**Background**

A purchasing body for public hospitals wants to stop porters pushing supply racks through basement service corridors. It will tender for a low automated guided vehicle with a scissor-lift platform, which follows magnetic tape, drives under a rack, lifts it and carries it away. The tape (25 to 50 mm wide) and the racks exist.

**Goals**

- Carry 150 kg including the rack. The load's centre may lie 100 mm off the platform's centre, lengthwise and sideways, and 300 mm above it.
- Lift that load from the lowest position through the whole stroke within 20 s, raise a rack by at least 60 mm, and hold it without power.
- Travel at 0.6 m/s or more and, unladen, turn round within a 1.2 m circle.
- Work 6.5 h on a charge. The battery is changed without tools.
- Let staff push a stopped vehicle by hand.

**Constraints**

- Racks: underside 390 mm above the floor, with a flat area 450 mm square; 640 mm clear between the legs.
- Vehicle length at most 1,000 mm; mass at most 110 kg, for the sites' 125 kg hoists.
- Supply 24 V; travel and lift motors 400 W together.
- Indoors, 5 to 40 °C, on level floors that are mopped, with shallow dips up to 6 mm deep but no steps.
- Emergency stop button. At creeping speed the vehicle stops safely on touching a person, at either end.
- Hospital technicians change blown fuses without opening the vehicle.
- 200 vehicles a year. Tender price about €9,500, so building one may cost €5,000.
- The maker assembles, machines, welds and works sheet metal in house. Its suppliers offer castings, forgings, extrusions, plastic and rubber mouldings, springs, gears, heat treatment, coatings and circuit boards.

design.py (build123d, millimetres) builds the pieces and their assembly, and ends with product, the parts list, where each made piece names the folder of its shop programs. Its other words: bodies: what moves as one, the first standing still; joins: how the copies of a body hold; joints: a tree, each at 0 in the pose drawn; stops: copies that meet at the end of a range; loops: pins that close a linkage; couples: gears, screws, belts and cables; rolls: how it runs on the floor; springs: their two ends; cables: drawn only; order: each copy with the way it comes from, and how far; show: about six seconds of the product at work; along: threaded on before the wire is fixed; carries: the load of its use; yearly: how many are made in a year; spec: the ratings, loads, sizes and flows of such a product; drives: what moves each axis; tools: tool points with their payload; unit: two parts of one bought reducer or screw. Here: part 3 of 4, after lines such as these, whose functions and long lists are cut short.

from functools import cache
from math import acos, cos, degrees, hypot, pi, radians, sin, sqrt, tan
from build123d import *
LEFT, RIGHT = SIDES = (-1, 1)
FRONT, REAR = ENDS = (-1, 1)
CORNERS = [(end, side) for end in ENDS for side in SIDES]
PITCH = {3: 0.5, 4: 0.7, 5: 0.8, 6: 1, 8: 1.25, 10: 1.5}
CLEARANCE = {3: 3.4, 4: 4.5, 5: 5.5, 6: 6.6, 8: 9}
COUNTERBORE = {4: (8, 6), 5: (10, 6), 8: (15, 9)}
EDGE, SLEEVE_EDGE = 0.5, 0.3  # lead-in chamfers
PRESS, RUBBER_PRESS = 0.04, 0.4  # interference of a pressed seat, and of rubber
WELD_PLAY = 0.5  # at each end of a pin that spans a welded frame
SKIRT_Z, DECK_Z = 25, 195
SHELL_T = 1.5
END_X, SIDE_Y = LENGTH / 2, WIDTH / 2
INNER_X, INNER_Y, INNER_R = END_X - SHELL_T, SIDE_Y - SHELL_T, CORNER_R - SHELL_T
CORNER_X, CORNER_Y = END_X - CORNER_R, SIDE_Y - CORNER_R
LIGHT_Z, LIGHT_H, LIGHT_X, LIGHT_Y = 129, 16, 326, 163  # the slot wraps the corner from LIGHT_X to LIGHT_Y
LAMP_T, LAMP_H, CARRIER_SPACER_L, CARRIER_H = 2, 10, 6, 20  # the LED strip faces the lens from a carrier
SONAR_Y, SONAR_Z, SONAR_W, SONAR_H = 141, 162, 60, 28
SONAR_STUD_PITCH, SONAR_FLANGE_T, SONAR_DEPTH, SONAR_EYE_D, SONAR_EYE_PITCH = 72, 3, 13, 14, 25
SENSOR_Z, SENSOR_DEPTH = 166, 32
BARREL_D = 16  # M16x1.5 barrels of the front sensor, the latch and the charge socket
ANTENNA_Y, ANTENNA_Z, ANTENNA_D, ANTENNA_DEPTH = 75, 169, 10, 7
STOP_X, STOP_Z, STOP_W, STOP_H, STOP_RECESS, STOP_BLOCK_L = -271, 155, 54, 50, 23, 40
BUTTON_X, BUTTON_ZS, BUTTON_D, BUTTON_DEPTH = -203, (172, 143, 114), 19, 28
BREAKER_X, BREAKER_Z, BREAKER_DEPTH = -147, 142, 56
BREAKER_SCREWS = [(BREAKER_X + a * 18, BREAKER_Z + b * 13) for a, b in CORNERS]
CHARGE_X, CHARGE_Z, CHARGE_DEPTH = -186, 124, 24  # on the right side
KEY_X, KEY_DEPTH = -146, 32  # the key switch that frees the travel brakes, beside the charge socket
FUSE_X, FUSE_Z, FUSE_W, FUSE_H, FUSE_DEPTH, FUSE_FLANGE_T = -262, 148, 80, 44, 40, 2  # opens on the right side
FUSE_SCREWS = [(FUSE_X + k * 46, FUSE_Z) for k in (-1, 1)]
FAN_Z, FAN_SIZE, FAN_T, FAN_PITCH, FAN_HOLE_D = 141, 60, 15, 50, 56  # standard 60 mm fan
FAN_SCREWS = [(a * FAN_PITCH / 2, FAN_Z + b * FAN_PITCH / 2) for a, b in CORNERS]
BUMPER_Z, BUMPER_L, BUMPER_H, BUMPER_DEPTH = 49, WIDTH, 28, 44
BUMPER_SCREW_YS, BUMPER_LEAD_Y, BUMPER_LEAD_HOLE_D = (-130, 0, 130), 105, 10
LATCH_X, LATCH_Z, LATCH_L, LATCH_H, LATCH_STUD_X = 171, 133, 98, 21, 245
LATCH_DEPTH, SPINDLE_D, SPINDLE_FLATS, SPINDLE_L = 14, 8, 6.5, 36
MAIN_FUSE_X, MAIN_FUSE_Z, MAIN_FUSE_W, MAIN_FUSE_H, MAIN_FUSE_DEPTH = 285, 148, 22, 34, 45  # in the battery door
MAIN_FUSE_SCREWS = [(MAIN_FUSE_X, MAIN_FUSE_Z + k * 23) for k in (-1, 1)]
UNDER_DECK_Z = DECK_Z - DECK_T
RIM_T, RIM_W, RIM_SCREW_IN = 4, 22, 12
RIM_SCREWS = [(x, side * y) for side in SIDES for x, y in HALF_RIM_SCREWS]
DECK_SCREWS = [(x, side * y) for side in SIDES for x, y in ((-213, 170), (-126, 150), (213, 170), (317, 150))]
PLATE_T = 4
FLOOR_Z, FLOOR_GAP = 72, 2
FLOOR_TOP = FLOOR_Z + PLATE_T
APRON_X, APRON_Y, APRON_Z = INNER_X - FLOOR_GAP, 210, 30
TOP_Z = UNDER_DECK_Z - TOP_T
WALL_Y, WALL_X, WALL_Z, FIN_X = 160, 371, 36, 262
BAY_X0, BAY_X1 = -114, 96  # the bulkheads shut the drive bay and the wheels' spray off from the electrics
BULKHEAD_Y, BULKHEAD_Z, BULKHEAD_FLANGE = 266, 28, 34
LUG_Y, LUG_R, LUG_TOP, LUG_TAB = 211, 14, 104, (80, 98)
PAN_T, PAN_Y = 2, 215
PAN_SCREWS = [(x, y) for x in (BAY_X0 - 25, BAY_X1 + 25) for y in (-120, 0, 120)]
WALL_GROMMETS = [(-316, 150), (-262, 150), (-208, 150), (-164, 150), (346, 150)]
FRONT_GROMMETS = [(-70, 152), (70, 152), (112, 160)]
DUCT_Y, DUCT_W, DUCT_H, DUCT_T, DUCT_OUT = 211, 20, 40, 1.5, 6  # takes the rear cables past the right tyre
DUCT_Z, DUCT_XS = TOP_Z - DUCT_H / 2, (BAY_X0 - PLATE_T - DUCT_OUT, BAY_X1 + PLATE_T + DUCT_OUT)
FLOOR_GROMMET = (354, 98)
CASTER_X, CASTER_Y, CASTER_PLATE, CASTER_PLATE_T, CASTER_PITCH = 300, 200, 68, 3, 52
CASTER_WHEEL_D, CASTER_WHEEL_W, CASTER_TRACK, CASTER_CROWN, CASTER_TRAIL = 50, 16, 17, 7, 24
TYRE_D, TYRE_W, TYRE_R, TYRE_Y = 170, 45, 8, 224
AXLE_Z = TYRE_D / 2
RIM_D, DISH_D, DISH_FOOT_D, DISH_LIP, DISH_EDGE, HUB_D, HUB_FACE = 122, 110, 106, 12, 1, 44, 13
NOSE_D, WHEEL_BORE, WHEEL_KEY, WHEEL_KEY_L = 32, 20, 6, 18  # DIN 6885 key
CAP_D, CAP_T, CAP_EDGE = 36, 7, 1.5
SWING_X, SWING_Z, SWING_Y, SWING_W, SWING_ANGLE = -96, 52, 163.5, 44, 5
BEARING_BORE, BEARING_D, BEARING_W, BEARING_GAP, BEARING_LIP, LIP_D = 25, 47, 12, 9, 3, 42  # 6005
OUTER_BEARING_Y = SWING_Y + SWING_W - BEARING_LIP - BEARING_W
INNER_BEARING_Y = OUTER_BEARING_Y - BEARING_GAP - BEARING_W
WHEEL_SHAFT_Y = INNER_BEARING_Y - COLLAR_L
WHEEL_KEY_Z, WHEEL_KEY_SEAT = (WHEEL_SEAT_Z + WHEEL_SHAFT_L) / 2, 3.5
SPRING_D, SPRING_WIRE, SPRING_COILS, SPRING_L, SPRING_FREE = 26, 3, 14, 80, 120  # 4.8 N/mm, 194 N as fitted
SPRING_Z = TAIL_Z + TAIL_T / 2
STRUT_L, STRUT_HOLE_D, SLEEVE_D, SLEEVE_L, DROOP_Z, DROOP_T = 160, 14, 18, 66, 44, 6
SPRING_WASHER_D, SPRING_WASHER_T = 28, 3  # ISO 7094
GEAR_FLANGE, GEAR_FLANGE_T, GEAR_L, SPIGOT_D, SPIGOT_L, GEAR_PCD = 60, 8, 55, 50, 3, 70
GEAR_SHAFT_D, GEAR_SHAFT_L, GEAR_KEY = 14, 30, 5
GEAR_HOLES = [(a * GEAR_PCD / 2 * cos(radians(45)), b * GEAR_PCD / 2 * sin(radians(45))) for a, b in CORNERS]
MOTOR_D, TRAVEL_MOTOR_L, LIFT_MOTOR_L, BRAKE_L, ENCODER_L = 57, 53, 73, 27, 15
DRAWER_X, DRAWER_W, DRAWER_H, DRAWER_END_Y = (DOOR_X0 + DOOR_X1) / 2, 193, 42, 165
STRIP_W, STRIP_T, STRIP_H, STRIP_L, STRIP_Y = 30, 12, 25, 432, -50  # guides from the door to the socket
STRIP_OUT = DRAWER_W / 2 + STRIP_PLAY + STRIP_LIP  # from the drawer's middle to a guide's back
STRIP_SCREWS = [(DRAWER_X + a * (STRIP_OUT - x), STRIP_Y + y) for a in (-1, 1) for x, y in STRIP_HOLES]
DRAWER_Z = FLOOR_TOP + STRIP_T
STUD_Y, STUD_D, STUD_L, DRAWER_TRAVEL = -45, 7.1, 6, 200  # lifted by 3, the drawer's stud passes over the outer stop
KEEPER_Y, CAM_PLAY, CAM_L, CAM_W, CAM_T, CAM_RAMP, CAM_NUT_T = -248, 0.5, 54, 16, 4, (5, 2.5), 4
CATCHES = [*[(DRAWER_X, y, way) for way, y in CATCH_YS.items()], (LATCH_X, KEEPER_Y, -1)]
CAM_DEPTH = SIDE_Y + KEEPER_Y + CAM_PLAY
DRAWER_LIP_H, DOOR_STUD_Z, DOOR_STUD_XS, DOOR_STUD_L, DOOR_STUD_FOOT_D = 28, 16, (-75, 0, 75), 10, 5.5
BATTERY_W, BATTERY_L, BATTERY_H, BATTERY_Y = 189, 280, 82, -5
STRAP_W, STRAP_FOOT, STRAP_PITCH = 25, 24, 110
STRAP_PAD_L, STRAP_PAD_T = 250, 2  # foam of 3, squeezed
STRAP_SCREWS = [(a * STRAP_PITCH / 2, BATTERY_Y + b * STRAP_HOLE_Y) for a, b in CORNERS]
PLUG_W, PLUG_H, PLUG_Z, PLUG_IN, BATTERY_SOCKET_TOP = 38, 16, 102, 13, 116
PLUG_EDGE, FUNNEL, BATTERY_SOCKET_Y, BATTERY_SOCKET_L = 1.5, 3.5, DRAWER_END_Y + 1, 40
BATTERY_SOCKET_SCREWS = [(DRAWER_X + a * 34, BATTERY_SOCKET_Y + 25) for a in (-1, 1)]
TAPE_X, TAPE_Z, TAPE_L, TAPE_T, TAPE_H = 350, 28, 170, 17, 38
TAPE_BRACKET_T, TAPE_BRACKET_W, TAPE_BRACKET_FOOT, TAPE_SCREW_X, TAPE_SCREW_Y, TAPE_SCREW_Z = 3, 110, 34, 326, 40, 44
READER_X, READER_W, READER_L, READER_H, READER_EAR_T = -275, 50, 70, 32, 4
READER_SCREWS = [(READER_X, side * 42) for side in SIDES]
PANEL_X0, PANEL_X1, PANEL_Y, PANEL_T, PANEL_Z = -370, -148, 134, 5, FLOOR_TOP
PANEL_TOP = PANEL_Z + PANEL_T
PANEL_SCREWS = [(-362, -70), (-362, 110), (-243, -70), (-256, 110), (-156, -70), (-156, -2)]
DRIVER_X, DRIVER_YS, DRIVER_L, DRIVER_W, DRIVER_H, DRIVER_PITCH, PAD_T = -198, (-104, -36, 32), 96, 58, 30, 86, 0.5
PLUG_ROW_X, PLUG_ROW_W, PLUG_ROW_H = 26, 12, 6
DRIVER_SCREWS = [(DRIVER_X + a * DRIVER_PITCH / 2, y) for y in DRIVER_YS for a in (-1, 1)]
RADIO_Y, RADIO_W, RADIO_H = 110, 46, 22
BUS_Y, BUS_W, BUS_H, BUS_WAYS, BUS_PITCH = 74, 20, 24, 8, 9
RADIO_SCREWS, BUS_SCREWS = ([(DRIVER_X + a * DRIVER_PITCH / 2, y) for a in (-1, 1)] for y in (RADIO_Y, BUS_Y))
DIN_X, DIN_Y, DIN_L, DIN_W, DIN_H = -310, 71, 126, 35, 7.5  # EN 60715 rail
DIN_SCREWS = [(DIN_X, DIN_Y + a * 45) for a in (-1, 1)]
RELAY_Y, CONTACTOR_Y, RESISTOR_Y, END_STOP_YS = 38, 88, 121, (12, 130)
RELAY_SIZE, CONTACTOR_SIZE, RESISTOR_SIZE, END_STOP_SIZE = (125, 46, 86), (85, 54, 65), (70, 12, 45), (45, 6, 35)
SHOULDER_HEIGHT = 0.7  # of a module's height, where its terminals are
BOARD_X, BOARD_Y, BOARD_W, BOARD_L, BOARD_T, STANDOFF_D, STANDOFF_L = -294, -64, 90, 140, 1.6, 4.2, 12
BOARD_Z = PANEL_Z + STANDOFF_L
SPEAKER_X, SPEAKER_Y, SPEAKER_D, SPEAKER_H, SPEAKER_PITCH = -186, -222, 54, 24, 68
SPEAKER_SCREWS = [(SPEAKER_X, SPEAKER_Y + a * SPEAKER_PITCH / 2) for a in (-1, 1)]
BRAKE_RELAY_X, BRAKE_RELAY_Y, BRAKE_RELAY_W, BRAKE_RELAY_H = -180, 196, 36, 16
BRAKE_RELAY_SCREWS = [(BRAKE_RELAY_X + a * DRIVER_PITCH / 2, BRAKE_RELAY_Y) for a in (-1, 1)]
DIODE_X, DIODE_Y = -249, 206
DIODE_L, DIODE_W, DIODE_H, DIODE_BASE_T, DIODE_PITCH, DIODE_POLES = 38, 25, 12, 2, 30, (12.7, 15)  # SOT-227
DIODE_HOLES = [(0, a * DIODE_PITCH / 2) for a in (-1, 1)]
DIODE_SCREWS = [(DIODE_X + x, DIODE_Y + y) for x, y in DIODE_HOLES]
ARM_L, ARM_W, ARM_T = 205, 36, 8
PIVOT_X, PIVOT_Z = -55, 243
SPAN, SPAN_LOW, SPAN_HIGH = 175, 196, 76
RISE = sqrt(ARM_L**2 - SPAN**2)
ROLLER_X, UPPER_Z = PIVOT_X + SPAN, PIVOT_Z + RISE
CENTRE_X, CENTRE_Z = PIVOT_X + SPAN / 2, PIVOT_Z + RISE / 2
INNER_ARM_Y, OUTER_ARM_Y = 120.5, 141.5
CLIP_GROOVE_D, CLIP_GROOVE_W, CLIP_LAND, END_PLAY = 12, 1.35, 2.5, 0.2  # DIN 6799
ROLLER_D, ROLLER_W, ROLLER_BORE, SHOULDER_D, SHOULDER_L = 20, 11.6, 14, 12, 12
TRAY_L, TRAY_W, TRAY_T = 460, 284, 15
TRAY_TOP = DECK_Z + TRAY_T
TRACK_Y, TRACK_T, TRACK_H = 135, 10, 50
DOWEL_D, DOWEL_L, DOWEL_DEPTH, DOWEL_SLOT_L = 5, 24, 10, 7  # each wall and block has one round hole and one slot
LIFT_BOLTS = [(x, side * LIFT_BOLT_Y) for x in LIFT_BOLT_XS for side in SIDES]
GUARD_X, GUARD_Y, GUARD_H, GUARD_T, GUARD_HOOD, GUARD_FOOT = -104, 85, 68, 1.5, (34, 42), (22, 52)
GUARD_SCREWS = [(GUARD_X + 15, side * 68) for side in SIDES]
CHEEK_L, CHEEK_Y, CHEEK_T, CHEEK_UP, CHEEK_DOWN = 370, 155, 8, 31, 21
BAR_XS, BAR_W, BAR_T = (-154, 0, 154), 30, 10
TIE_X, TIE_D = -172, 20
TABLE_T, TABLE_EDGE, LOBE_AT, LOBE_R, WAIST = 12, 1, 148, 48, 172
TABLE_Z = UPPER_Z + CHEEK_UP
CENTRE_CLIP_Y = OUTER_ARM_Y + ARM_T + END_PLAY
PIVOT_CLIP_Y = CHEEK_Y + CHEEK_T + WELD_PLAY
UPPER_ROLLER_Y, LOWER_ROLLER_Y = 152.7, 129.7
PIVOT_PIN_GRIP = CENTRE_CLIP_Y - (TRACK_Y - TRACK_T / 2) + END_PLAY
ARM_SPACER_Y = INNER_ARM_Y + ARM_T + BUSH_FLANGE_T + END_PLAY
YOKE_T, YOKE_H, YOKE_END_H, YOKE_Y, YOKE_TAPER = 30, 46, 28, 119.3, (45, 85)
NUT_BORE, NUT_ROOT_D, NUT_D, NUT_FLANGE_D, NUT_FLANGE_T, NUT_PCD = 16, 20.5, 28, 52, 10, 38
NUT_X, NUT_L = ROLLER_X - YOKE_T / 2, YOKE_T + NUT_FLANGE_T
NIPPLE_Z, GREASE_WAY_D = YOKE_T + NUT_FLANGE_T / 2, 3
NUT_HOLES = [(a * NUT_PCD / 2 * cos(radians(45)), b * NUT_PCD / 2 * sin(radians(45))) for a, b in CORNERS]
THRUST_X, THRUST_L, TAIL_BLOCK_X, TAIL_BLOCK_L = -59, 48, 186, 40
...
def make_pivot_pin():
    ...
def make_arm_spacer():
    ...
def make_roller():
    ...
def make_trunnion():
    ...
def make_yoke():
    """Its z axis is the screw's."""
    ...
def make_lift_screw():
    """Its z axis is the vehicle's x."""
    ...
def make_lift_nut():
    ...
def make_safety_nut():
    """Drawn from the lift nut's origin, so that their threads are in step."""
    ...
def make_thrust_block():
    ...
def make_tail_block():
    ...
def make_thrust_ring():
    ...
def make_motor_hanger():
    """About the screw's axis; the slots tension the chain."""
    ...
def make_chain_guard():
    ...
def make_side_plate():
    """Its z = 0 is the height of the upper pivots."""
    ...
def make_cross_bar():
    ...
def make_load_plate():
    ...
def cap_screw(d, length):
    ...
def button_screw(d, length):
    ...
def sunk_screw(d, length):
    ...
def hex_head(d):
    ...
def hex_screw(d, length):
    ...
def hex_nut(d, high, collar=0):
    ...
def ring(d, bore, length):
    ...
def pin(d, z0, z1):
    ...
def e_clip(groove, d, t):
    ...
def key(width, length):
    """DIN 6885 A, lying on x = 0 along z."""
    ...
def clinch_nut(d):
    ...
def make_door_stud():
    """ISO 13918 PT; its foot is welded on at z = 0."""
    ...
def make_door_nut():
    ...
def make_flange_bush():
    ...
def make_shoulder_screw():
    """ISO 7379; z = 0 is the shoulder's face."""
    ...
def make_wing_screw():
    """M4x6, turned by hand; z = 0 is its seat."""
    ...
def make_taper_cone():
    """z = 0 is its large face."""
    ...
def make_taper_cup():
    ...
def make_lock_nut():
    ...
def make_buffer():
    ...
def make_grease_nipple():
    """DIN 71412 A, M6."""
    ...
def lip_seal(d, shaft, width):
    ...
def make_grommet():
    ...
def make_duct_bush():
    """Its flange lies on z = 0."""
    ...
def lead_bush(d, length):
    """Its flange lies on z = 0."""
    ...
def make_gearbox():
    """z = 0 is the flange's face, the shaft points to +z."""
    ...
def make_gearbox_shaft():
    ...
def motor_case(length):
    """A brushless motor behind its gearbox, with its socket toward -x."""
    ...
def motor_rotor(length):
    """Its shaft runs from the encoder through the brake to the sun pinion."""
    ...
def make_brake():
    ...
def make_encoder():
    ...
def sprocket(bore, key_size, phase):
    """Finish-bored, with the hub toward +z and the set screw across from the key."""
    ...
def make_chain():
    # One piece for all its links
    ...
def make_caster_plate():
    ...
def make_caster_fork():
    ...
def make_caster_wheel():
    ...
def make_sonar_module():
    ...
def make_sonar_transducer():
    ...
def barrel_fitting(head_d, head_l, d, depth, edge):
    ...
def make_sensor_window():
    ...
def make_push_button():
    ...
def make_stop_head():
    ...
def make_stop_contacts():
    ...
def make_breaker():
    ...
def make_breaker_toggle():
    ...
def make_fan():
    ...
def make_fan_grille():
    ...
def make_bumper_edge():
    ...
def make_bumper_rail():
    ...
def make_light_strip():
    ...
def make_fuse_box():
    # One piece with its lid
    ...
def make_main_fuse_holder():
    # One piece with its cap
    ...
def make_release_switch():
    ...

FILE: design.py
def make_latch_housing():
    with BuildPart() as housing:
        with BuildSketch():
            span(-12, LATCH_L - 12, -LATCH_H / 2, LATCH_H / 2, 2)
        extrude(amount=2)
        block((LATCH_L - 30, LATCH_L - 15), (-8, 8), (2, 5))  # release button
        disc(BARREL_D, -LATCH_DEPTH, 0)
        with Locations((LATCH_STUD_X - LATCH_X, 0, 0)):
            disc(4, -9, 0)
        Hole((SPINDLE_D + 0.1) / 2)
    return housing.part


def spindle_section(play):
    """A thread with two flats, which turn the cam."""
    with BuildSketch(mode=Mode.PRIVATE) as section:
        Circle((SPINDLE_D + play) / 2)
        Rectangle(SPINDLE_FLATS + play, 2 * SPINDLE_D, mode=Mode.INTERSECT)
    return section.sketch


def make_latch_handle():
    with BuildPart() as handle:
        with BuildSketch(Plane.XY.offset(2)):
            span(-8, LATCH_L - 32, -8, 8, 1.5)
        extrude(amount=3)
        disc(SPINDLE_D, -LATCH_DEPTH, 2)
        with BuildSketch():
            add(spindle_section(0))
        extrude(amount=-SPINDLE_L)
    return handle.part


def make_latch_cam():
    wide, deep = CAM_RAMP
    with BuildPart() as cam:
        with BuildSketch():
            with Locations((0, (CAM_W / 2 - CAM_L) / 2)):
                SlotOverall(CAM_L + CAM_W / 2, CAM_W, rotation=90)
            add(spindle_section(0.1), mode=CUT)
        extrude(amount=-CAM_T)
        with BuildSketch(Plane.XZ.offset(CAM_L - CAM_W)):
            Polygon((-CAM_W / 2, 0), (-CAM_W / 2, -deep), (wide - CAM_W / 2, 0), align=None)
        extrude(amount=CAM_W, mode=CUT)
    return cam.part


# ---------------------------------------------------------------- Bought electrics

def make_battery():
    with BuildPart() as battery:
        Box(BATTERY_W, BATTERY_L, BATTERY_H, align=UP)
        fillet(battery.edges(), 4)
        z = PLUG_Z - DRAWER_Z - SHELL_T
        block((-PLUG_W / 2, PLUG_W / 2), (0, DRAWER_END_Y + PLUG_IN - BATTERY_Y), (z - PLUG_H / 2, z + PLUG_H / 2))
        chamfer(battery.edges().group_by(Axis.Y)[-1], PLUG_EDGE)
        block((-20, 20), (-BATTERY_L / 2 - 14, 0), (40, 60))  # the socket for the fuse's leads
    return battery.part


def make_strap_pad():
    with BuildPart() as pad:
        Box(STRAP_W, STRAP_PAD_L, STRAP_PAD_T, align=UP)
    return pad.part


def make_battery_socket():
    z = PLUG_Z - FLOOR_TOP
    with BuildPart() as socket:
        block((-25, 25), (0, BATTERY_SOCKET_L), (0, BATTERY_SOCKET_TOP - FLOOR_TOP))
        block((-42, 42), (15, 35), (0, 6))
        block((-PLUG_W / 2 - 0.5, PLUG_W / 2 + 0.5), (0, PLUG_IN), (z - PLUG_H / 2 - 0.5, z + PLUG_H / 2 + 0.5), CUT)
        chamfer(socket.faces().sort_by(Axis.Y)[0].inner_wires()[0].edges(), FUNNEL)
        for a in (-1, 1):  # sprung contacts wipe the plug's two poles
            block((a * PLUG_W / 2, a * (PLUG_W / 2 + 1)), (FUNNEL + 1, PLUG_IN), (z - PLUG_H / 4, z + PLUG_H / 4))
        holes([(x - DRAWER_X, y - BATTERY_SOCKET_Y, 6) for x, y in BATTERY_SOCKET_SCREWS], Z, CLEARANCE[5], 6)
    return socket.part


def flanged_box(width, high, rows=(-1, 1)):
    """A module with a screw ear at each end and rows of sockets on top."""
    with BuildPart() as box:
        Box(DRIVER_L, width, 3, align=UP)
        Box(DRIVER_L - 22, width, high, align=UP)
        holes([(a * DRIVER_PITCH / 2, 0, 3) for a in (-1, 1)], Z, CLEARANCE[4], 3)
        for a in rows:
            with Locations((a * PLUG_ROW_X, 0, high)):
                Box(PLUG_ROW_W, width - 8, PLUG_ROW_H, align=UP)
    return box.part


def make_thermal_pad():
    with BuildPart() as pad:
        Box(DRIVER_L, DRIVER_W, PAD_T, align=UP)
        holes([(a * DRIVER_PITCH / 2, 0, PAD_T) for a in (-1, 1)], Z, CLEARANCE[5], PAD_T)
    return pad.part


def diode_foot(t):
    with BuildSketch(mode=Mode.PRIVATE) as foot:
        RectangleRounded(DIODE_W, DIODE_L, 3)
        circles(DIODE_HOLES, CLEARANCE[4])
    extrude(foot.sketch, t)


def make_charge_diode():
    with BuildPart() as diode:
        diode_foot(DIODE_H - 3)
        holes(level(DIODE_HOLES, DIODE_H), Z, 9, DIODE_H - DIODE_BASE_T)
        with GridLocations(*DIODE_POLES, 2, 2):
            Box(7.5, 6, DIODE_H, align=UP)
    return diode.part


def make_diode_pad():
    with BuildPart() as pad:
        diode_foot(PAD_T)
    return pad.part


def make_din_rail():
    with BuildPart() as rail:
        path = [(-DIN_W / 2, DIN_H - 1), (-13.5, DIN_H - 1), (-13.5, 0), (13.5, 0), (13.5, DIN_H - 1), (DIN_W / 2, DIN_H - 1)]
        extrude(folded(Plane.XZ, path, 1, 0.8), DIN_L / 2, both=True)
        holes([(0, y - DIN_Y, 1) for _, y in DIN_SCREWS], Z, CLEARANCE[4], 1)
    return rail.part


def nose_length(long):
    return min(45, long - 24)


def rail_module(long, wide, high):
    """z = 0 is the top of the rail; sprung hooks catch under its lips."""
    with BuildPart() as module:
        Box(long, wide, SHOULDER_HEIGHT * high, align=UP)
        Box(nose_length(long), wide, high, align=UP)
        for a in (-1, 1):
            block((a * (DIN_W / 2 + 0.1), a * (DIN_W / 2 + 1.6)), (-wide / 2, wide / 2), (-5, 0))
            block((a * (DIN_W / 2 - 0.6), a * (DIN_W / 2 + 1.6)), (-wide / 2, wide / 2), (-5, -1.05))
    return module.part


def make_speaker():
    with BuildPart() as speaker:
        with BuildSketch():
            SlotCenterToCenter(SPEAKER_PITCH, 14, rotation=90)
            circles([(0, y - SPEAKER_Y) for _, y in SPEAKER_SCREWS], CLEARANCE[4])
        extrude(amount=4)
        disc(SPEAKER_D, 0, SPEAKER_H)
        fillet(rims(speaker, (SPEAKER_D, SPEAKER_H)), 6)
    return speaker.part


def make_tape_sensor():
    with BuildPart() as sensor:
        block((0, TAPE_T), (-TAPE_L / 2, TAPE_L / 2), (0, TAPE_H))
        holes([(0, side * TAPE_SCREW_Y / 2, TAPE_SCREW_Z - TAPE_Z) for side in SIDES], -X, 4, 9)
    return sensor.part


def make_tag_reader():
    with BuildPart() as reader:
        with BuildSketch():
            RectangleRounded(READER_W, READER_L, 6)
        extrude(amount=-READER_H)
        with BuildSketch():
            SlotCenterToCenter(READER_SCREWS[1][1] - READER_SCREWS[0][1], 14, rotation=90)
            circles([(0, y) for _, y in READER_SCREWS], CLEARANCE[4])
        extrude(amount=-READER_EAR_T)
    return reader.part


def make_limit_switch():
    with BuildPart() as switch:
        block((-6, 6), (-6, 10), (0, LIMIT_H))
        with BuildSketch():
            span(-6, 6, 10, LIMIT_ARMS[1] + 5)
            with Locations(*[(0, arm) for arm in LIMIT_ARMS]):
                SlotCenterToCenter(3, CLEARANCE[4], mode=CUT)
        extrude(amount=4)
    return switch.part


# ---------------------------------------------------------------- Places

def on_end(end, y, z, out=0):
    return at((end * (END_X + out), y, z), X * end, Y * end)


def on_side(side, x, z, out=0):
    return at((x, side * (SIDE_Y + out), z), Y * side, X * -side)


def across(side, x, y, z, inward=False, along=X):
    """On an axis that runs across the vehicle, y from its middle."""
    return at((x, side * y, z), Y * (-side if inward else side), along)


def on_axle(side, y):
    return across(side, 0, y, AXLE_Z)


def on_screw(x, way=X, z=PIVOT_Z):
    return at((x, 0, z), way, Y)


def turned_to(end):
    return Rot(0, 0, 0 if end == REAR else 180)


def in_corner(end, side):
    return Pos(end * CORNER_X, side * CORNER_Y, LIGHT_Z) * at((0, 0, 0), Z * end * side, X * end)


def each(places, piece):
    return [place * piece for place in places]


def down(points, z):
    """Screws that go in from above."""
    return [Pos(x, y, z) for x, y in points]


def upward(points, z):
    return [at((x, y, z), -Z) for x, y in points]


RISING, FALLING = Vector(SPAN, 0, RISE).normalized(), Vector(SPAN, 0, -RISE).normalized()
SONARS = [on_end(end, side * SONAR_Y, SONAR_Z) for end, side in CORNERS]
SONAR_STUDS = [place * Pos(k * SONAR_STUD_PITCH / 2, 0, 0) * Rot(180, 0, 0) for place in SONARS for k in (-1, 1)]
CARRIER_STUDS = [on_end(end, y, z) * Rot(180, 0, 0) for end in ENDS for y, z in carrier_studs()]
BUTTONS = [on_side(LEFT, BUTTON_X, z) for z in BUTTON_ZS]
KEY_SWITCH, FUSE_BOX = on_side(RIGHT, KEY_X, CHARGE_Z), on_side(RIGHT, FUSE_X, FUSE_Z)
STOP = on_side(LEFT, STOP_X, STOP_Z, -SHELL_T - STOP_RECESS)
LATCH = on_side(LEFT, LATCH_X, LATCH_Z)
DOOR_STUDS = [at((DRAWER_X + x, -INNER_Y, DRAWER_Z + DOOR_STUD_Z), Y) for x in DOOR_STUD_XS]
DRAWER_STOPS = [Pos(x, y, FLOOR_TOP) * turned_to(-way) for x, y, way in CATCHES]
BEHIND = Pos(0, 0, -SHELL_T) * Rot(180, 0, 0)  # a nut behind the sheet
CASTERS = [Pos(end * CASTER_X, side * CASTER_Y, FLOOR_Z) for end, side in CORNERS]
GEARBOXES = [on_axle(side, SWING_Y) for side in SIDES]
LIFT_GEARBOX = on_screw(THRUST_X, -X, LIFT_MOTOR_Z) * Rot(0, 0, 180)
STRUTS = [Pos(x, y, 0) for x, y in spring_rods()]
ROLLER_PINS = [across(side, ROLLER_X, y, z) for y, z in ((LOWER_ROLLER_Y, PIVOT_Z), (UPPER_ROLLER_Y, UPPER_Z)) for side in SIDES]
TAPERS = [on_screw(TAPER_X + TAPER_T, X * way) for way in (1, -1)]
SPROCKETS = [on_screw(SCREW_END_X), on_screw(SCREW_END_X, z=LIFT_MOTOR_Z) * Rot(0, 0, 180)]
GROMMETS = [
    *[at((x, side * WALL_Y, z), Y) for side in SIDES for x, z in WALL_GROMMETS],
    *[at((BAY_X0 - PLATE_T / 2, y, z), X) for y, z in FRONT_GROMMETS],
    *[Pos(end * FLOOR_GROMMET[0], end * FLOOR_GROMMET[1], FLOOR_Z + PLATE_T / 2) for end in ENDS],
]
ARM_BUSHES = [
    *[across(side, x, INNER_ARM_Y + ARM_T, z, True) for side in SIDES for x, z in ((ROLLER_X, PIVOT_Z), (PIVOT_X, UPPER_Z))],
    *[across(side, x, OUTER_ARM_Y, z) for side in SIDES for x, z in ((PIVOT_X, PIVOT_Z), (CENTRE_X, CENTRE_Z))],
]
SWING_BUSHES = [across(side, SWING_X, SWING_Y + k * SWING_W, SWING_Z, k) for side in SIDES for k in (0, 1)]
BUFFERS = [at((THRUST_X + THRUST_L, side * BUFFER_Y, PIVOT_Z), X) for side in SIDES]
STOP_SCREWS = [at((TAIL_BLOCK_X, side * STOP_SCREW_Y, PIVOT_Z), -X) for side in SIDES]
STRAPS = [Pos(DRAWER_X + a * STRAP_PITCH / 2, BATTERY_Y, DRAWER_Z + SHELL_T) for a in (-1, 1)]
RAIL_Z = PANEL_TOP + DIN_H
SPRING_TOP = SPRING_Z + SPRING_L
WHEEL_BEARINGS = [on_axle(side, y) for side in SIDES for y in (INNER_BEARING_Y, OUTER_BEARING_Y)]

if __name__ == "__main__":
    assembly = Compound(children=[
        # Frame
        make_front_floor(),  # Front floor-1
        make_rear_floor(),  # Rear floor-1
        make_front_bulkhead(),  # Front bulkhead-1
        make_rear_bulkhead(),  # Rear bulkhead-1
        *each([Pos(0, side * WALL_Y, 0) for side in SIDES], make_frame_wall()),  # Frame wall
        *each([Pos(0, side * LUG_Y, 0) for side in SIDES], make_pivot_lug()),  # Pivot lug
        *each(DRAWER_STOPS, make_drawer_stop()),  # Drawer stop
        Pos(0, 0, TOP_Z) * make_top_frame(),  # Top frame-1
        Pos(0, DUCT_Y, DUCT_Z) * make_cable_duct(),  # Cable duct-1
        *each([at((x, DUCT_Y, DUCT_Z), X * end) for x, end in zip(DUCT_XS, ENDS)], make_duct_bush()),  # Duct bush
        *each(GROMMETS, make_grommet()),  # Grommet

        Pos(0, 0, BULKHEAD_Z - PAN_T) * make_belly_pan(),  # Belly pan-1
        *each(upward(PAN_SCREWS, BULKHEAD_Z - PAN_T), button_screw(4, 6)),  # Pan screw, thread lock
        # Casters
        *each(CASTERS, make_caster_plate()),  # Caster plate
        *each(CASTERS, make_caster_fork()),  # Caster fork
        *each([p * at((CASTER_TRAIL, k * CASTER_TRACK / 2, CASTER_WHEEL_D / 2 - FLOOR_Z), Y) for p in CASTERS for k in SIDES], make_caster_wheel()),  # Caster wheel
        *each(upward(caster_screws(FRONT) + caster_screws(REAR), FLOOR_Z - CASTER_PLATE_T), button_screw(6, 12)),  # Caster screw, thread lock
        *each(down(caster_screws(FRONT) + caster_screws(REAR), FLOOR_TOP), clinch_nut(6)),  # Caster nut
        # Drive units
        GEARBOXES[0] * make_left_swing_arm(),  # Left swing arm-1
        GEARBOXES[1] * make_right_swing_arm(),  # Right swing arm-1
        *each(SWING_BUSHES, make_flange_bush()),  # Swing bush
        *each([across(side, SWING_X, WALL_Y - PLATE_T / 2 - WELD_PLAY, SWING_Z) for side in SIDES], make_swing_pin()),  # Swing pin
        *each([across(side, SWING_X, LUG_Y + PLATE_T / 2 + WELD_PLAY, SWING_Z, along=Z) for side in SIDES], e_clip(12, 23, 1.3)),  # Swing clip
        *each(WHEEL_BEARINGS, ring(BEARING_D, 32.1, BEARING_W)),  # Wheel bearing outer ring
        *each(WHEEL_BEARINGS, ring(32, BEARING_BORE, BEARING_W)),  # Wheel bearing inner ring
        *each([on_axle(side, INNER_BEARING_Y + BEARING_W) for side in SIDES], make_bearing_spacer()),  # Bearing spacer
        *each([on_axle(side, SWING_Y + SPIGOT_L + END_PLAY) for side in SIDES], make_bearing_ring()),  # Bearing ring
        *each([on_axle(side, WHEEL_SHAFT_Y) for side in SIDES], make_wheel_shaft()),  # Wheel shaft
        *each([on_axle(side, WHEEL_SHAFT_Y + WHEEL_KEY_Z) * Pos(WHEEL_BORE / 2 - WHEEL_KEY_SEAT, 0, 0) for side in SIDES], key(WHEEL_KEY, WHEEL_KEY_L)),  # Wheel key
        *each([on_axle(side, TYRE_Y) for side in SIDES], make_wheel()),  # Wheel
        *each([on_axle(side, TYRE_Y) for side in SIDES], make_tyre()),  # Tyre
        *each([on_axle(side, TYRE_Y + HUB_FACE) for side in SIDES], make_wheel_cap()),  # Wheel cap
        *each([on_axle(side, TYRE_Y + HUB_FACE + CAP_T) for side in SIDES], sunk_screw(8, 25)),  # Wheel screw
        *each(GEARBOXES, make_gearbox()),  # Travel gearbox
        *each(GEARBOXES, make_gearbox_shaft()),  # Travel output shaft
        *each([p * Pos(0, 0, -GEAR_L) for p in GEARBOXES], motor_case(TRAVEL_MOTOR_L)),  # Travel motor
        *each([p * Pos(0, 0, -GEAR_L) for p in GEARBOXES], motor_rotor(TRAVEL_MOTOR_L)),  # Travel rotor
        *each([p * Pos(0, 0, -GEAR_L - TRAVEL_MOTOR_L) for p in GEARBOXES], make_brake()),  # Travel brake
        *each([p * Pos(0, 0, -GEAR_L - TRAVEL_MOTOR_L - BRAKE_L) for p in GEARBOXES], make_encoder()),  # Travel encoder
        *each([p * q for p in GEARBOXES for q in upward(GEAR_HOLES, -GEAR_FLANGE_T)], cap_screw(5, 20)),  # Gearbox screw
        # Suspension
        *each([p * Pos(0, 0, UNDER_DECK_Z) for p in STRUTS], pin(8, -STRUT_L, 0)),  # Spring rod
        *each([p * at((0, 0, TOP_Z), -Z) for p in STRUTS], hex_nut(8, 6.8)),  # Rod nut
        *each([p * Pos(0, 0, SPRING_TOP + SPRING_WASHER_T) for p in STRUTS], hex_nut(8, 6.8, 2.4)),  # Preload nut
        *each([p * Pos(0, 0, SPRING_TOP) for p in STRUTS], ring(SPRING_WASHER_D, CLEARANCE[8], SPRING_WASHER_T)),  # Spring washer
        *each([p * Pos(0, 0, SPRING_TOP - SLEEVE_L) for p in STRUTS], ring(SLEEVE_D, 8 - RUBBER_PRESS, SLEEVE_L)),  # Bump sleeve
        *each([p * Pos(0, 0, SPRING_Z) for p in STRUTS], make_suspension_spring()),  # Suspension spring
        *each([p * Pos(0, 0, DROOP_Z) for p in STRUTS], ring(22, 8 - RUBBER_PRESS, DROOP_T)),  # Droop buffer
        *each([p * Pos(0, 0, DROOP_Z - 2) for p in STRUTS], ring(24, 8.4, 2)),  # Droop washer
        *each([p * at((0, 0, DROOP_Z - 2), -Z) for p in STRUTS], hex_nut(8, 6.8, 2.4)),  # Droop nut
        # Electrics
        Pos(0, 0, PANEL_Z) * make_electrical_panel(),  # Electrical panel-1
        *each(down(PANEL_SCREWS, PANEL_TOP), cap_screw(4, 10)),  # Panel screw
        *each(down(board_posts(), PANEL_Z), ring(STANDOFF_D, 3, STANDOFF_L)),  # Board standoff
        Pos(BOARD_X, BOARD_Y, BOARD_Z) * make_controller_board(),  # Controller board-1
        *each(down(board_posts(), BOARD_Z + BOARD_T), cap_screw(3, 8)),  # Board screw
        *each([Pos(DRIVER_X, y, PANEL_TOP) for y in DRIVER_YS], make_thermal_pad()),  # Thermal pad
        *each([Pos(DRIVER_X, y, PANEL_TOP + PAD_T) for y in DRIVER_YS], flanged_box(DRIVER_W, DRIVER_H)),  # Servo driver
        *each(down(DRIVER_SCREWS, PANEL_TOP + PAD_T + 3), cap_screw(4, 8)),  # Driver screw
        Pos(DRIVER_X, RADIO_Y, PANEL_TOP) * flanged_box(RADIO_W, RADIO_H),  # Radio module-1
        *each(down(RADIO_SCREWS, PANEL_TOP + 3), cap_screw(4, 8)),  # Radio screw
        Pos(DRIVER_X, BUS_Y, PANEL_TOP) * flanged_box(BUS_W, BUS_H, ()),  # Terminal block-1
        *each(down(BUS_SCREWS, PANEL_TOP + 3), cap_screw(4, 8)),  # Terminal screw
        Pos(DIN_X, DIN_Y, PANEL_TOP) * make_din_rail(),  # Mounting rail-1
        *each(down(DIN_SCREWS, PANEL_TOP + 1), cap_screw(4, 6)),  # Rail screw
        Pos(DIN_X, RELAY_Y, RAIL_Z) * rail_module(*RELAY_SIZE),  # Safety relay-1
        Pos(DIN_X, CONTACTOR_Y, RAIL_Z) * rail_module(*CONTACTOR_SIZE),  # Contactor-1
        Pos(DIN_X, RESISTOR_Y, RAIL_Z) * rail_module(*RESISTOR_SIZE),  # Precharge resistor-1
        *each([Pos(DIN_X, y, RAIL_Z) for y in END_STOP_YS], rail_module(*END_STOP_SIZE)),  # Rail end stop
        Pos(SPEAKER_X, SPEAKER_Y, FLOOR_TOP) * make_speaker(),  # Speaker-1
        *each(down(SPEAKER_SCREWS, FLOOR_TOP + 4), cap_screw(4, 8)),  # Speaker screw
        Pos(BRAKE_RELAY_X, BRAKE_RELAY_Y, FLOOR_TOP) * flanged_box(BRAKE_RELAY_W, BRAKE_RELAY_H),  # Brake relay-1
        *each(down(BRAKE_RELAY_SCREWS, FLOOR_TOP + 3), cap_screw(4, 8)),  # Relay screw
        Pos(DIODE_X, DIODE_Y, FLOOR_TOP) * make_diode_pad(),  # Diode pad-1
        Pos(DIODE_X, DIODE_Y, FLOOR_TOP + PAD_T) * make_charge_diode(),  # Charge diode-1
        *each(down(DIODE_SCREWS, FLOOR_TOP + PAD_T + DIODE_BASE_T), cap_screw(4, 8)),  # Diode screw
        *each([turned_to(end) for end in ENDS], make_tape_bracket()),  # Tape bracket
        *each([turned_to(end) * p for end in ENDS for p in upward([(TAPE_SCREW_X, s * TAPE_SCREW_Y) for s in SIDES], FLOOR_Z - TAPE_BRACKET_T)], button_screw(4, 8)),  # Bracket screw, thread lock
        *each([turned_to(end) * Pos(TAPE_X, 0, TAPE_Z) for end in ENDS], make_tape_sensor()),  # Tape sensor
        *each([turned_to(end) * at((TAPE_X - TAPE_BRACKET_T, s * TAPE_SCREW_Y / 2, TAPE_SCREW_Z), -X) for end, s in CORNERS], cap_screw(4, 10)),  # Tape sensor screw
        Pos(READER_X, 0, FLOOR_Z) * make_tag_reader(),  # Tag reader-1
        *each(upward(READER_SCREWS, FLOOR_Z - READER_EAR_T), button_screw(4, 8)),  # Reader screw, thread lock
        # Shell
        make_front_shell(),  # Front shell-1
        make_rear_shell(),  # Rear shell-1
        *each([Pos(0, 0, UNDER_DECK_Z - RIM_T) * turned_to(side) for side in SIDES], make_rim()),  # Rim
        STOP * make_stop_cup(),  # Stop cup-1
        STOP * barrel_fitting(29, 6, 22, 16, 1),  # Stop button-1
        STOP * Pos(0, 0, 6) * make_stop_head(),  # Stop button head-1
        STOP * Pos(0, 0, -SHELL_T) * make_stop_contacts(),  # Stop contact block-1
        *each(BUTTONS, make_push_button()),  # Push button
        BUTTONS[0] * pin(BUTTON_D - 3, -4, 2.5),  # Start button cap-1
        BUTTONS[1] * pin(BUTTON_D - 3, -4, 2.5),  # Halt button cap-1
        BUTTONS[2] * pin(BUTTON_D - 3, -4, 2.5),  # Reset button cap-1
        KEY_SWITCH * make_release_switch(),  # Brake release switch-1
        *each([p * BEHIND for p in (*BUTTONS, KEY_SWITCH)], hex_nut(BUTTON_D, 3)),  # Button nut
        FUSE_BOX * make_fuse_box(),  # Fuse box-1
        *each([on_side(RIGHT, x, z, FUSE_FLANGE_T) for x, z in FUSE_SCREWS], button_screw(4, 10)),  # Fuse box screw
        *each([on_side(RIGHT, x, z) * BEHIND for x, z in FUSE_SCREWS], hex_nut(4, 3.2, 1.8)),  # Fuse box nut
        on_side(LEFT, BREAKER_X, BREAKER_Z) * make_breaker(),  # Breaker-1
        on_side(LEFT, BREAKER_X, BREAKER_Z) * make_breaker_toggle(),  # Breaker toggle-1
        *each([on_side(LEFT, x, z) for x, z in BREAKER_SCREWS], button_screw(3, 8)),  # Breaker screw
        on_side(RIGHT, CHARGE_X, CHARGE_Z) * barrel_fitting(26, 8, BARREL_D, CHARGE_DEPTH, 2),  # Charge socket-1
        on_end(FRONT, 0, SENSOR_Z) * barrel_fitting(42, 9, BARREL_D, SENSOR_DEPTH, 1),  # Front sensor-1
        on_end(FRONT, 0, SENSOR_Z, 9) * make_sensor_window(),  # Front sensor window-1
        *each([on_side(RIGHT, CHARGE_X, CHARGE_Z) * BEHIND, on_end(FRONT, 0, SENSOR_Z) * BEHIND, LATCH * BEHIND], hex_nut(BARREL_D, 8)),  # Barrel nut
        on_end(FRONT, ANTENNA_Y, ANTENNA_Z) * barrel_fitting(13, 9, ANTENNA_D, ANTENNA_DEPTH, 3),  # Antenna-1
        on_end(FRONT, ANTENNA_Y, ANTENNA_Z) * BEHIND * hex_nut(ANTENNA_D, 5),  # Antenna nut-1
        *each(SONAR_STUDS, pin(3, 0, 10)),  # Sonar stud
        *each(SONARS, make_sonar_module()),  # Sonar module
        *each([p * Pos(k * SONAR_EYE_PITCH / 2, 0, 0) for p in SONARS for k in (-1, 1)], make_sonar_transducer()),  # Sonar transducer
        *each([p * Pos(0, 0, SHELL_T + SONAR_FLANGE_T) for p in SONAR_STUDS], hex_nut(3, 2.4, 1.6)),  # Sonar nut
        *each([in_corner(*corner) for corner in CORNERS], make_corner_lens()),  # Corner lens
        *each([in_corner(*corner) for corner in CORNERS], make_light_strip()),  # Light strip
        *each([in_corner(*corner) for corner in CORNERS], make_light_carrier()),  # Light carrier
        *each(CARRIER_STUDS, pin(3, 0, 15)),  # Carrier stud
        *each([p * Pos(0, 0, SHELL_T) for p in CARRIER_STUDS], ring(7, 3.2, CARRIER_SPACER_L)),  # Carrier spacer
        *each([p * Pos(0, 0, CARRIER_SPACER_L + 2 * SHELL_T) for p in CARRIER_STUDS], hex_nut(3, 2.4, 1.6)),  # Carrier nut
        on_end(REAR, 0, FAN_Z, -SHELL_T) * make_fan(),  # Fan-1
        on_end(REAR, 0, FAN_Z) * make_fan_grille(),  # Fan grille-1
        *each([at((INNER_X - FAN_T, y, z), -X) for y, z in FAN_SCREWS], cap_screw(4, 25)),  # Fan screw
        *each([on_end(end, 0, BUMPER_Z) for end in ENDS], make_bumper_edge()),  # Bumper edge
        *each([on_end(end, 0, BUMPER_Z) for end in ENDS], make_bumper_rail()),  # Bumper rail
        *each([at((end * (APRON_X - PLATE_T), y, BUMPER_Z), X * -end) for end in ENDS for y in BUMPER_SCREW_YS], cap_screw(5, 14)),  # Bumper screw
        *each([turned_to(end) for end in ENDS], make_apron_shim()),  # Apron shim
        *each([at((end * (APRON_X - PLATE_T), end * BUMPER_LEAD_Y, BUMPER_Z), X * -end) for end in ENDS], lead_bush(BUMPER_LEAD_HOLE_D, 12)),  # Bumper lead bush
        Pos(0, 0, UNDER_DECK_Z) * make_deck(),  # Deck-1
        *each(down(DECK_SCREWS, DECK_Z), sunk_screw(6, 12)),  # Deck screw
        *each(down(RIM_SCREWS, DECK_Z), sunk_screw(4, 10)),  # Rim screw
        # Battery drawer
        *each([Pos(DRAWER_X + a * STRIP_OUT, STRIP_Y, FLOOR_TOP) * turned_to(-a) for a in (-1, 1)], make_slide_strip()),  # Slide strip
        *each(down(STRIP_SCREWS, DRAWER_Z - COUNTERBORE[4][1]), cap_screw(4, 10)),  # Strip screw, thread lock
        Pos(DRAWER_X, BATTERY_SOCKET_Y, FLOOR_TOP) * make_battery_socket(),  # Battery socket-1
        *each(down(BATTERY_SOCKET_SCREWS, FLOOR_TOP + 6), cap_screw(4, 10)),  # Socket screw
        Pos(DRAWER_X, 0, DRAWER_Z) * make_battery_tray(),  # Battery tray-1
        Pos(0, -INNER_Y, 0) * make_battery_door(),  # Battery door-1
        *each(DOOR_STUDS, make_door_stud()),  # Door stud
        *each([p * Pos(0, 0, SHELL_T) for p in DOOR_STUDS], make_door_nut()),  # Door nut
        *each([Pos(DRAWER_X, 0, 0) * p for p in upward(STRAP_SCREWS, DRAWER_Z)], clinch_nut(4)),  # Clinch nut
        at((DRAWER_X, STUD_Y, DRAWER_Z + SHELL_T), -Z) * ring(STUD_D, 5, STUD_L),  # Drawer stud-1
        Pos(DRAWER_X, BATTERY_Y, DRAWER_Z + SHELL_T) * make_battery(),  # Battery-1
        *each(STRAPS, make_battery_strap()),  # Battery strap
        *each([p * Pos(0, 0, BATTERY_H) for p in STRAPS], make_strap_pad()),  # Strap pad
        *each([Pos(DRAWER_X, 0, 0) * p for p in down(STRAP_SCREWS, DRAWER_Z + 2 * SHELL_T)], make_wing_screw()),  # Strap screw
        LATCH * make_latch_housing(),  # Latch housing-1
        LATCH * make_latch_handle(),  # Latch handle-1
        LATCH * Pos(0, 0, -CAM_DEPTH) * make_latch_cam(),  # Latch cam-1
        *each([LATCH * Pos(0, 0, -depth) for depth in (CAM_DEPTH, CAM_DEPTH + CAM_T + CAM_NUT_T)], hex_nut(SPINDLE_D, CAM_NUT_T)),  # Cam nut
        on_side(LEFT, LATCH_STUD_X, LATCH_Z) * BEHIND * hex_nut(4, 3.2),  # Latch nut-1
        on_side(LEFT, MAIN_FUSE_X, MAIN_FUSE_Z) * make_main_fuse_holder(),  # Main fuse holder-1
        *each([on_side(LEFT, x, z, FUSE_FLANGE_T) for x, z in MAIN_FUSE_SCREWS], button_screw(4, 10)),  # Main fuse screw
        *each([on_side(LEFT, x, z) * BEHIND for x, z in MAIN_FUSE_SCREWS], hex_nut(4, 3.2, 1.8)),  # Main fuse nut
        # Lift tray
        Pos(0, 0, DECK_Z) * make_lift_base(),  # Lift base-1
        *each(down(LIFT_BOLTS, TRAY_TOP), sunk_screw(8, 30)),  # Lift bolt
        *each(down(tray_dowels(), DECK_Z), pin(DOWEL_D, 0, DOWEL_L)),  # Dowel
        *each([Pos(0, side * TRACK_Y, TRAY_TOP) for side in SIDES], make_lift_wall()),  # Lift wall
        *each(upward(tray_screws(5), DECK_Z + COUNTERBORE[5][1]), cap_screw(5, 20)),  # Wall screw
        *each(upward(tray_screws(8), DECK_Z + COUNTERBORE[8][1]), cap_screw(8, 20)),  # Block screw, thread lock
        Pos(GUARD_X, 0, TRAY_TOP) * make_chain_guard(),  # Chain guard-1
        *each(down(GUARD_SCREWS, TRAY_TOP + GUARD_T), cap_screw(4, 10)),  # Guard screw, thread lock
        *each([Pos(x, LIMIT_Y, TRAY_TOP) for x in LIMIT_XS], make_limit_switch()),  # Limit switch
        *each(down(limit_screws(), TRAY_TOP + 4), button_screw(4, 12)),  # Switch screw
        Pos(*LIFT_LEAD_HOLE[:2], TRAY_TOP) * lead_bush(LIFT_LEAD_HOLE[2], TRAY_T),  # Lift lead bush-1
        # Screw drive
        on_screw(THRUST_X) * make_thrust_block(),  # Thrust block-1
        on_screw(TAIL_BLOCK_X) * make_tail_block(),  # Tail block-1
        *each(BUFFERS, make_buffer()),  # Buffer
        *each([p * Pos(0, 0, TAIL_BLOCK_X - STOP_SCREW_X - hex_head(8)) for p in STOP_SCREWS], hex_screw(8, STOP_SCREW_L)),  # Stop screw
        *each(STOP_SCREWS, hex_nut(8, 6.8)),  # Stop nut
        on_screw(0) * make_lift_screw(),  # Lift screw-1
        *each(TAPERS, make_taper_cup()),  # Thrust bearing cup
        *each(TAPERS, make_taper_cone()),  # Thrust bearing cone
        on_screw(CONE_X, -X) * make_lock_nut(),  # Lock nut-1
        on_screw(THRUST_X) * make_thrust_ring(),  # Thrust ring-1
        on_screw(THRUST_X + THRUST_L - EDGE - SHANK_SEAL[2]) * lip_seal(*SHANK_SEAL),  # Shank seal-1
        on_screw(THRUST_X + RING_START + EDGE + END_SEAL[2], -X) * lip_seal(*END_SEAL),  # End seal-1
        on_screw(TAIL_BEARING_X) * ring(TAIL_D, 18.5, TAIL_W),  # Tail bearing outer ring-1
        on_screw(TAIL_BEARING_X) * ring(18.4, TAIL_BORE, TAIL_W),  # Tail bearing inner ring-1
        at((TAIL_BEARING_X + TAIL_W, 0, PIVOT_Z), X, -Y) * e_clip(9, 18.5, 1.1),  # Tail clip-1
        on_screw(THRUST_X - HANGER_T) * make_motor_hanger(),  # Motor hanger-1
        *each([on_screw(THRUST_X - HANGER_T) * p for p in upward(HANGER_SCREWS, 0)], hex_screw(6, 20)),  # Hanger screw
        LIFT_GEARBOX * make_gearbox(),  # Lift gearbox-1
        LIFT_GEARBOX * make_gearbox_shaft(),  # Lift output shaft-1
        LIFT_GEARBOX * Pos(0, 0, -GEAR_L) * motor_case(LIFT_MOTOR_L),  # Lift motor-1
        LIFT_GEARBOX * Pos(0, 0, -GEAR_L) * motor_rotor(LIFT_MOTOR_L),  # Lift rotor-1
        LIFT_GEARBOX * Pos(0, 0, -GEAR_L - LIFT_MOTOR_L) * make_brake(),  # Lift brake-1
        LIFT_GEARBOX * Pos(0, 0, -GEAR_L - LIFT_MOTOR_L - BRAKE_L) * make_encoder(),  # Lift encoder-1
        *each([LIFT_GEARBOX * p for p in upward(GEAR_HOLES, -GEAR_FLANGE_T)], cap_screw(5, 16)),  # Lift gearbox screw
        on_screw(SCREW_END_X + SPROCKET_L / 2) * Pos(SCREW_END_D / 2 - SCREW_KEY_SEAT, 0, 0) * key(SCREW_KEY, SCREW_KEY_L),  # Screw key-1
        SPROCKETS[0] * sprocket(SCREW_END_D, SCREW_KEY, 180 / TEETH),  # Screw sprocket-1
        SPROCKETS[1] * sprocket(GEAR_SHAFT_D + 0.02, GEAR_KEY, 180 / TEETH),  # Motor sprocket-1
        *[p * at((-d / 2 - 8, 0, SET_SCREW_Z), -X) * pin(5, -8, 0) for p, d in zip(SPROCKETS, (SCREW_END_D - 0.02, GEAR_SHAFT_D))],  # Set screw
        on_screw(SCREW_END_X + TOOTH_W / 2) * make_chain(),  # Chain-1
        # Scissor
        on_screw(NUT_X) * make_yoke(),  # Yoke-1
        on_screw(NUT_X) * make_lift_nut(),  # Lift nut-1
        *each([on_screw(NUT_X) * p for p in down(NUT_HOLES, NUT_L)], cap_screw(5, 20)),  # Nut screw
        on_screw(NUT_X) * make_safety_nut(),  # Safety nut-1
        on_screw(NUT_X) * at((0, NUT_FLANGE_D / 2, NIPPLE_Z), Y) * make_grease_nipple(),  # Grease nipple-1
        *each([across(side, ROLLER_X, YOKE_Y, PIVOT_Z) for side in SIDES], make_trunnion()),  # Trunnion
        *each([across(side, CENTRE_X, y, CENTRE_Z, along=way) for y, way in ((INNER_ARM_Y, FALLING), (OUTER_ARM_Y, RISING)) for side in SIDES], make_scissor_arm()),  # Scissor arm
        *each(ARM_BUSHES, make_flange_bush()),  # Arm bush
        across(RIGHT, CENTRE_X, 0, CENTRE_Z) * make_centre_shaft(),  # Centre shaft-1
        across(RIGHT, ROLLER_X, 0, UPPER_Z) * make_roller_shaft(),  # Roller shaft-1
        across(RIGHT, PIVOT_X, 0, UPPER_Z) * make_pivot_shaft(),  # Pivot shaft-1
        *each([across(side, PIVOT_X, ARM_SPACER_Y, UPPER_Z) for side in SIDES], make_arm_spacer()),  # Arm spacer
        *each([across(side, PIVOT_X, CENTRE_CLIP_Y, PIVOT_Z, True) for side in SIDES], make_pivot_pin()),  # Pivot pin
        *each([across(side, PIVOT_X, CENTRE_CLIP_Y - PIVOT_PIN_GRIP, PIVOT_Z, True) for side in SIDES], e_clip(12, 23, 1.3)),  # Pin clip
        *each([across(side, CENTRE_X, CENTRE_CLIP_Y, CENTRE_Z, along=Z) for side in SIDES], e_clip(12, 23, 1.3)),  # Centre clip
        *each([across(side, PIVOT_X, PIVOT_CLIP_Y, UPPER_Z, along=Z) for side in SIDES], e_clip(12, 23, 1.3)),  # Pivot clip
        *each([p * Pos(0, 0, END_PLAY) for p in ROLLER_PINS], make_roller()),  # Roller
        *each([p * Pos(0, 0, 1) for p in ROLLER_PINS], ring(ROLLER_BORE + PRESS, SHOULDER_D, 10)),  # Roller bush
        *each(ROLLER_PINS, make_shoulder_screw()),  # Roller pin
        # Platform
        *each([Pos(0, side * (CHEEK_Y + CHEEK_T / 2), UPPER_Z) for side in SIDES], make_side_plate()),  # Side plate
        *each([Pos(x, 0, TABLE_Z) for x in BAR_XS], make_cross_bar()),  # Cross bar
        across(RIGHT, TIE_X, 0, UPPER_Z) * make_tie_rod(),  # Tie rod-1
        *each([across(side, TIE_X, CHEEK_Y + CHEEK_T, UPPER_Z) for side in SIDES], button_screw(8, 20)),  # Tie screw
        Pos(0, 0, TABLE_Z) * make_load_plate(),  # Load plate-1
        *each([Pos(x, 0, TABLE_Z + TABLE_T) for x in BAR_XS], sunk_screw(8, 20)),  # Plate screw
    ])


# ---------------------------------------------------------------- Product

def made(name, material, finish):
    return {name: {"folder": name.lower().replace(" ", "_"), "material": material, "finish": finish}}

def bought(name, what, finish=None, grams=None, material=None, threads=None):
    words = {"bought": what, "finish": finish, "grams": grams, "material": material, "threads": threads}
    return {name: {k: v for k, v in words.items() if v is not None}}


def thread(d, start, end, male=False, pitch=None):
    return {"male": male, "d": d, "pitch": pitch or PITCH[d], "from": list(start), "to": list(end)}


def barrel(d, pitch, depth):
    return [thread(d, (0, 0, 0), (0, 0, -depth), True, pitch)]


def no(name, *numbers):
    """Copies by their numbers."""
    return [f"{name}-{n}" for n in numbers]


def run_of(name, count, which=0):
    """The first count copies, or the next such run."""
    return no(name, *range(which * count + 1, (which + 1) * count + 1))


def joined(how, firsts, seconds):
    """Joins in pairs; a shorter second list shares its copies out evenly."""
    return [[a, seconds[k * len(seconds) // len(firsts)], how] for k, a in enumerate(firsts)]


def put(copies, way=None, travel=None, **more):
    step = {"put": [copies] if isinstance(copies, str) else copies, **more}
    return step if way is None else {**step, "from": list(way), "travel": travel}


def group(name, *steps):
    return {"group": name, "steps": list(steps)}


def both_sides(name, way, travel, first=1, count=1):
    """The left copies, then the right ones; way holds for the right side."""
    return [put(no(name, *range(first + k * count, first + (k + 1) * count)), (way.X, way.Y * side, way.Z), travel)
            for k, side in enumerate(SIDES)]


def both_ends(name, way, travel, count=1):
    """The front copies, then the rear ones; way holds for the rear."""
    return [put(run_of(name, count, k), (way.X * end, way.Y, way.Z), travel) for k, end in enumerate(ENDS)]


S235, S355, DC01, C45 = "mild steel S235", "structural steel S355", "steel DC01", "steel C45"
AL6061, AL5052 = "aluminium 6061-T6", "aluminium 5052-H32"
ORANGE, DECK_BLACK, FRAME_GREY, ZINC, BRIGHT = "#d9732f paint", "#2c2d2f paint", "dark grey paint", "zinc steel", "aluminium"
TRAVEL_UNIT = "brushless servo motor 24 V 100 W 3000 rpm with planetary gearbox 30:1, spring brake 0.5 N m and encoder 1000 ppr"
LIFT_UNIT = "brushless servo motor 24 V 200 W 3000 rpm with planetary gearbox 25:1, spring brake 1 N m and encoder 1000 ppr"
CASTER_UNIT = "low twin-wheel swivel caster 50 mm, 120 kg, ball races, crowned polyurethane"
SONAR_UNIT = "ultrasonic range module 24 V 0.5 W, RS-485"
SENSOR_UNIT = "obstacle sensor 24 V 1 W, M16, with outputs for a far and a near field"
BUTTON_UNIT = "lit push button 19 mm, 24 V"
STOP_UNIT = "emergency stop button 22 mm, head 40 mm"
BREAKER_UNIT = "DC circuit breaker 32 A, main switch, panel mount"
BUMPER_UNIT = "safety edge 540 mm with solid aluminium rail 22x8, two channels"
LATCH_UNIT = "flush swing-handle latch 98 x 21, adjustable grip"
BUSH_UNIT = "PTFE-lined flanged bush 16x18x8"
SET_THREAD = lambda bore: [thread(5, (-SPROCKET_HUB_D / 2, 0, SET_SCREW_Z), (-bore / 2, 0, SET_SCREW_Z))]

pieces = {
    **made("Front floor", S235, FRAME_GREY), **made("Rear floor", S235, FRAME_GREY),
    **made("Front bulkhead", S235, FRAME_GREY), **made("Rear bulkhead", S235, FRAME_GREY),
    **made("Frame wall", S235, FRAME_GREY), **made("Pivot lug", S235, FRAME_GREY), **made("Top frame", S235, FRAME_GREY),
    **made("Cable duct", S235, FRAME_GREY), **made("Drawer stop", S235, FRAME_GREY),
    **made("Apron shim", AL5052, BRIGHT), **made("Light carrier", AL5052, BRIGHT),
    **made("Belly pan", AL5052, BRIGHT), **made("Tape bracket", AL5052, BRIGHT), **made("Electrical panel", AL6061, BRIGHT),
    **made("Controller board", "FR4", "green plastic"),
    **made("Front shell", DC01, ORANGE), **made("Rear shell", DC01, ORANGE), **made("Rim", S235, ORANGE),
    **made("Stop cup", DC01, ORANGE), **made("Deck", AL5052, DECK_BLACK), **made("Corner lens", "PC", "#3a2c2a plastic"),
    **made("Battery door", DC01, ORANGE), **made("Battery tray", DC01, ORANGE), **made("Battery strap", DC01, ZINC),
    **made("Slide strip", "acetal (POM)", "white plastic"),
    **made("Left swing arm", AL6061, BRIGHT), **made("Right swing arm", AL6061, BRIGHT),
    **made("Swing pin", C45, ZINC), **made("Wheel shaft", C45, "blackened steel"),
    **made("Bearing spacer", C45, "blackened steel"), **made("Bearing ring", AL6061, BRIGHT),
    **made("Wheel", AL6061, BRIGHT), **made("Wheel cap", AL6061, BRIGHT),
    **made("Tyre", "rubber", "black rubber"),
    **made("Suspension spring", "spring steel", ZINC),
    **made("Lift base", AL6061, BRIGHT), **made("Lift wall", S355, ZINC), **made("Chain guard", "stainless steel 304", "stainless steel"),
    **made("Thrust block", AL6061, BRIGHT), **made("Tail block", AL6061, BRIGHT), **made("Thrust ring", C45, "blackened steel"),
    **made("Motor hanger", S355, ZINC), **made("Lift screw", C45, "steel"), **made("Lift nut", "phosphor bronze", "bronze"),
    **made("Safety nut", "phosphor bronze", "bronze"),
    **made("Yoke", C45, ZINC), **made("Trunnion", C45, ZINC), **made("Scissor arm", S355, ZINC),
    **made("Centre shaft", C45, ZINC), **made("Roller shaft", C45, ZINC), **made("Pivot shaft", C45, ZINC),
    **made("Pivot pin", C45, ZINC), **made("Arm spacer", AL6061, BRIGHT), **made("Roller", "case-hardening steel 16MnCr5", "steel"),
    **made("Side plate", S355, ZINC), **made("Cross bar", S355, ZINC), **made("Tie rod", C45, ZINC), **made("Load plate", AL6061, BRIGHT),
    # Drives and running gear
    **bought("Travel gearbox", TRAVEL_UNIT, BRIGHT, 700), **bought("Travel output shaft", TRAVEL_UNIT, "steel", 210),
    **bought("Travel motor", TRAVEL_UNIT, "black paint", 530), **bought("Travel rotor", TRAVEL_UNIT, "steel", 170),
    **bought("Travel brake", TRAVEL_UNIT, ZINC, 330), **bought("Travel encoder", TRAVEL_UNIT, "black plastic", 40),
    **bought("Lift gearbox", LIFT_UNIT, BRIGHT, 700), **bought("Lift output shaft", LIFT_UNIT, "steel", 210),
    **bought("Lift motor", LIFT_UNIT, "black paint", 740), **bought("Lift rotor", LIFT_UNIT, "steel", 260),
    **bought("Lift brake", LIFT_UNIT, ZINC, 350), **bought("Lift encoder", LIFT_UNIT, "black plastic", 40),
    **bought("Caster plate", CASTER_UNIT, ZINC, 180), **bought("Caster fork", CASTER_UNIT, ZINC, 190),
    **bought("Caster wheel", CASTER_UNIT, "#b5432c plastic", 65),
    **bought("Wheel bearing outer ring", "BEARING 6005"), **bought("Wheel bearing inner ring", "BEARING 6005"),
    **bought("Tail bearing outer ring", "BEARING 6201"), **bought("Tail bearing inner ring", "BEARING 6201"),
    **bought("Thrust bearing cup", "tapered roller bearing 30202", "steel", 22),
    **bought("Thrust bearing cone", "tapered roller bearing 30202", "steel", 33),
    **bought("Swing bush", BUSH_UNIT, "bronze", 5, "phosphor bronze"), **bought("Arm bush", BUSH_UNIT, "bronze", 5, "phosphor bronze"),
    **bought("Roller bush", "PTFE-lined bush 12x14x10", "bronze", 3, "phosphor bronze"),
    **bought("Roller pin", "shoulder screw ISO 7379 12x12 M10, thread lock", "steel", 37, threads=barrel(10, 1.5, 16)),
    **bought("Lock nut", "self-locking bearing nut GUK M15x1 with nylon insert", ZINC, 14,
             threads=[thread(TAPER_BORE, (0, 0, 0), (0, 0, LOCK_NUT_T), pitch=1)]),
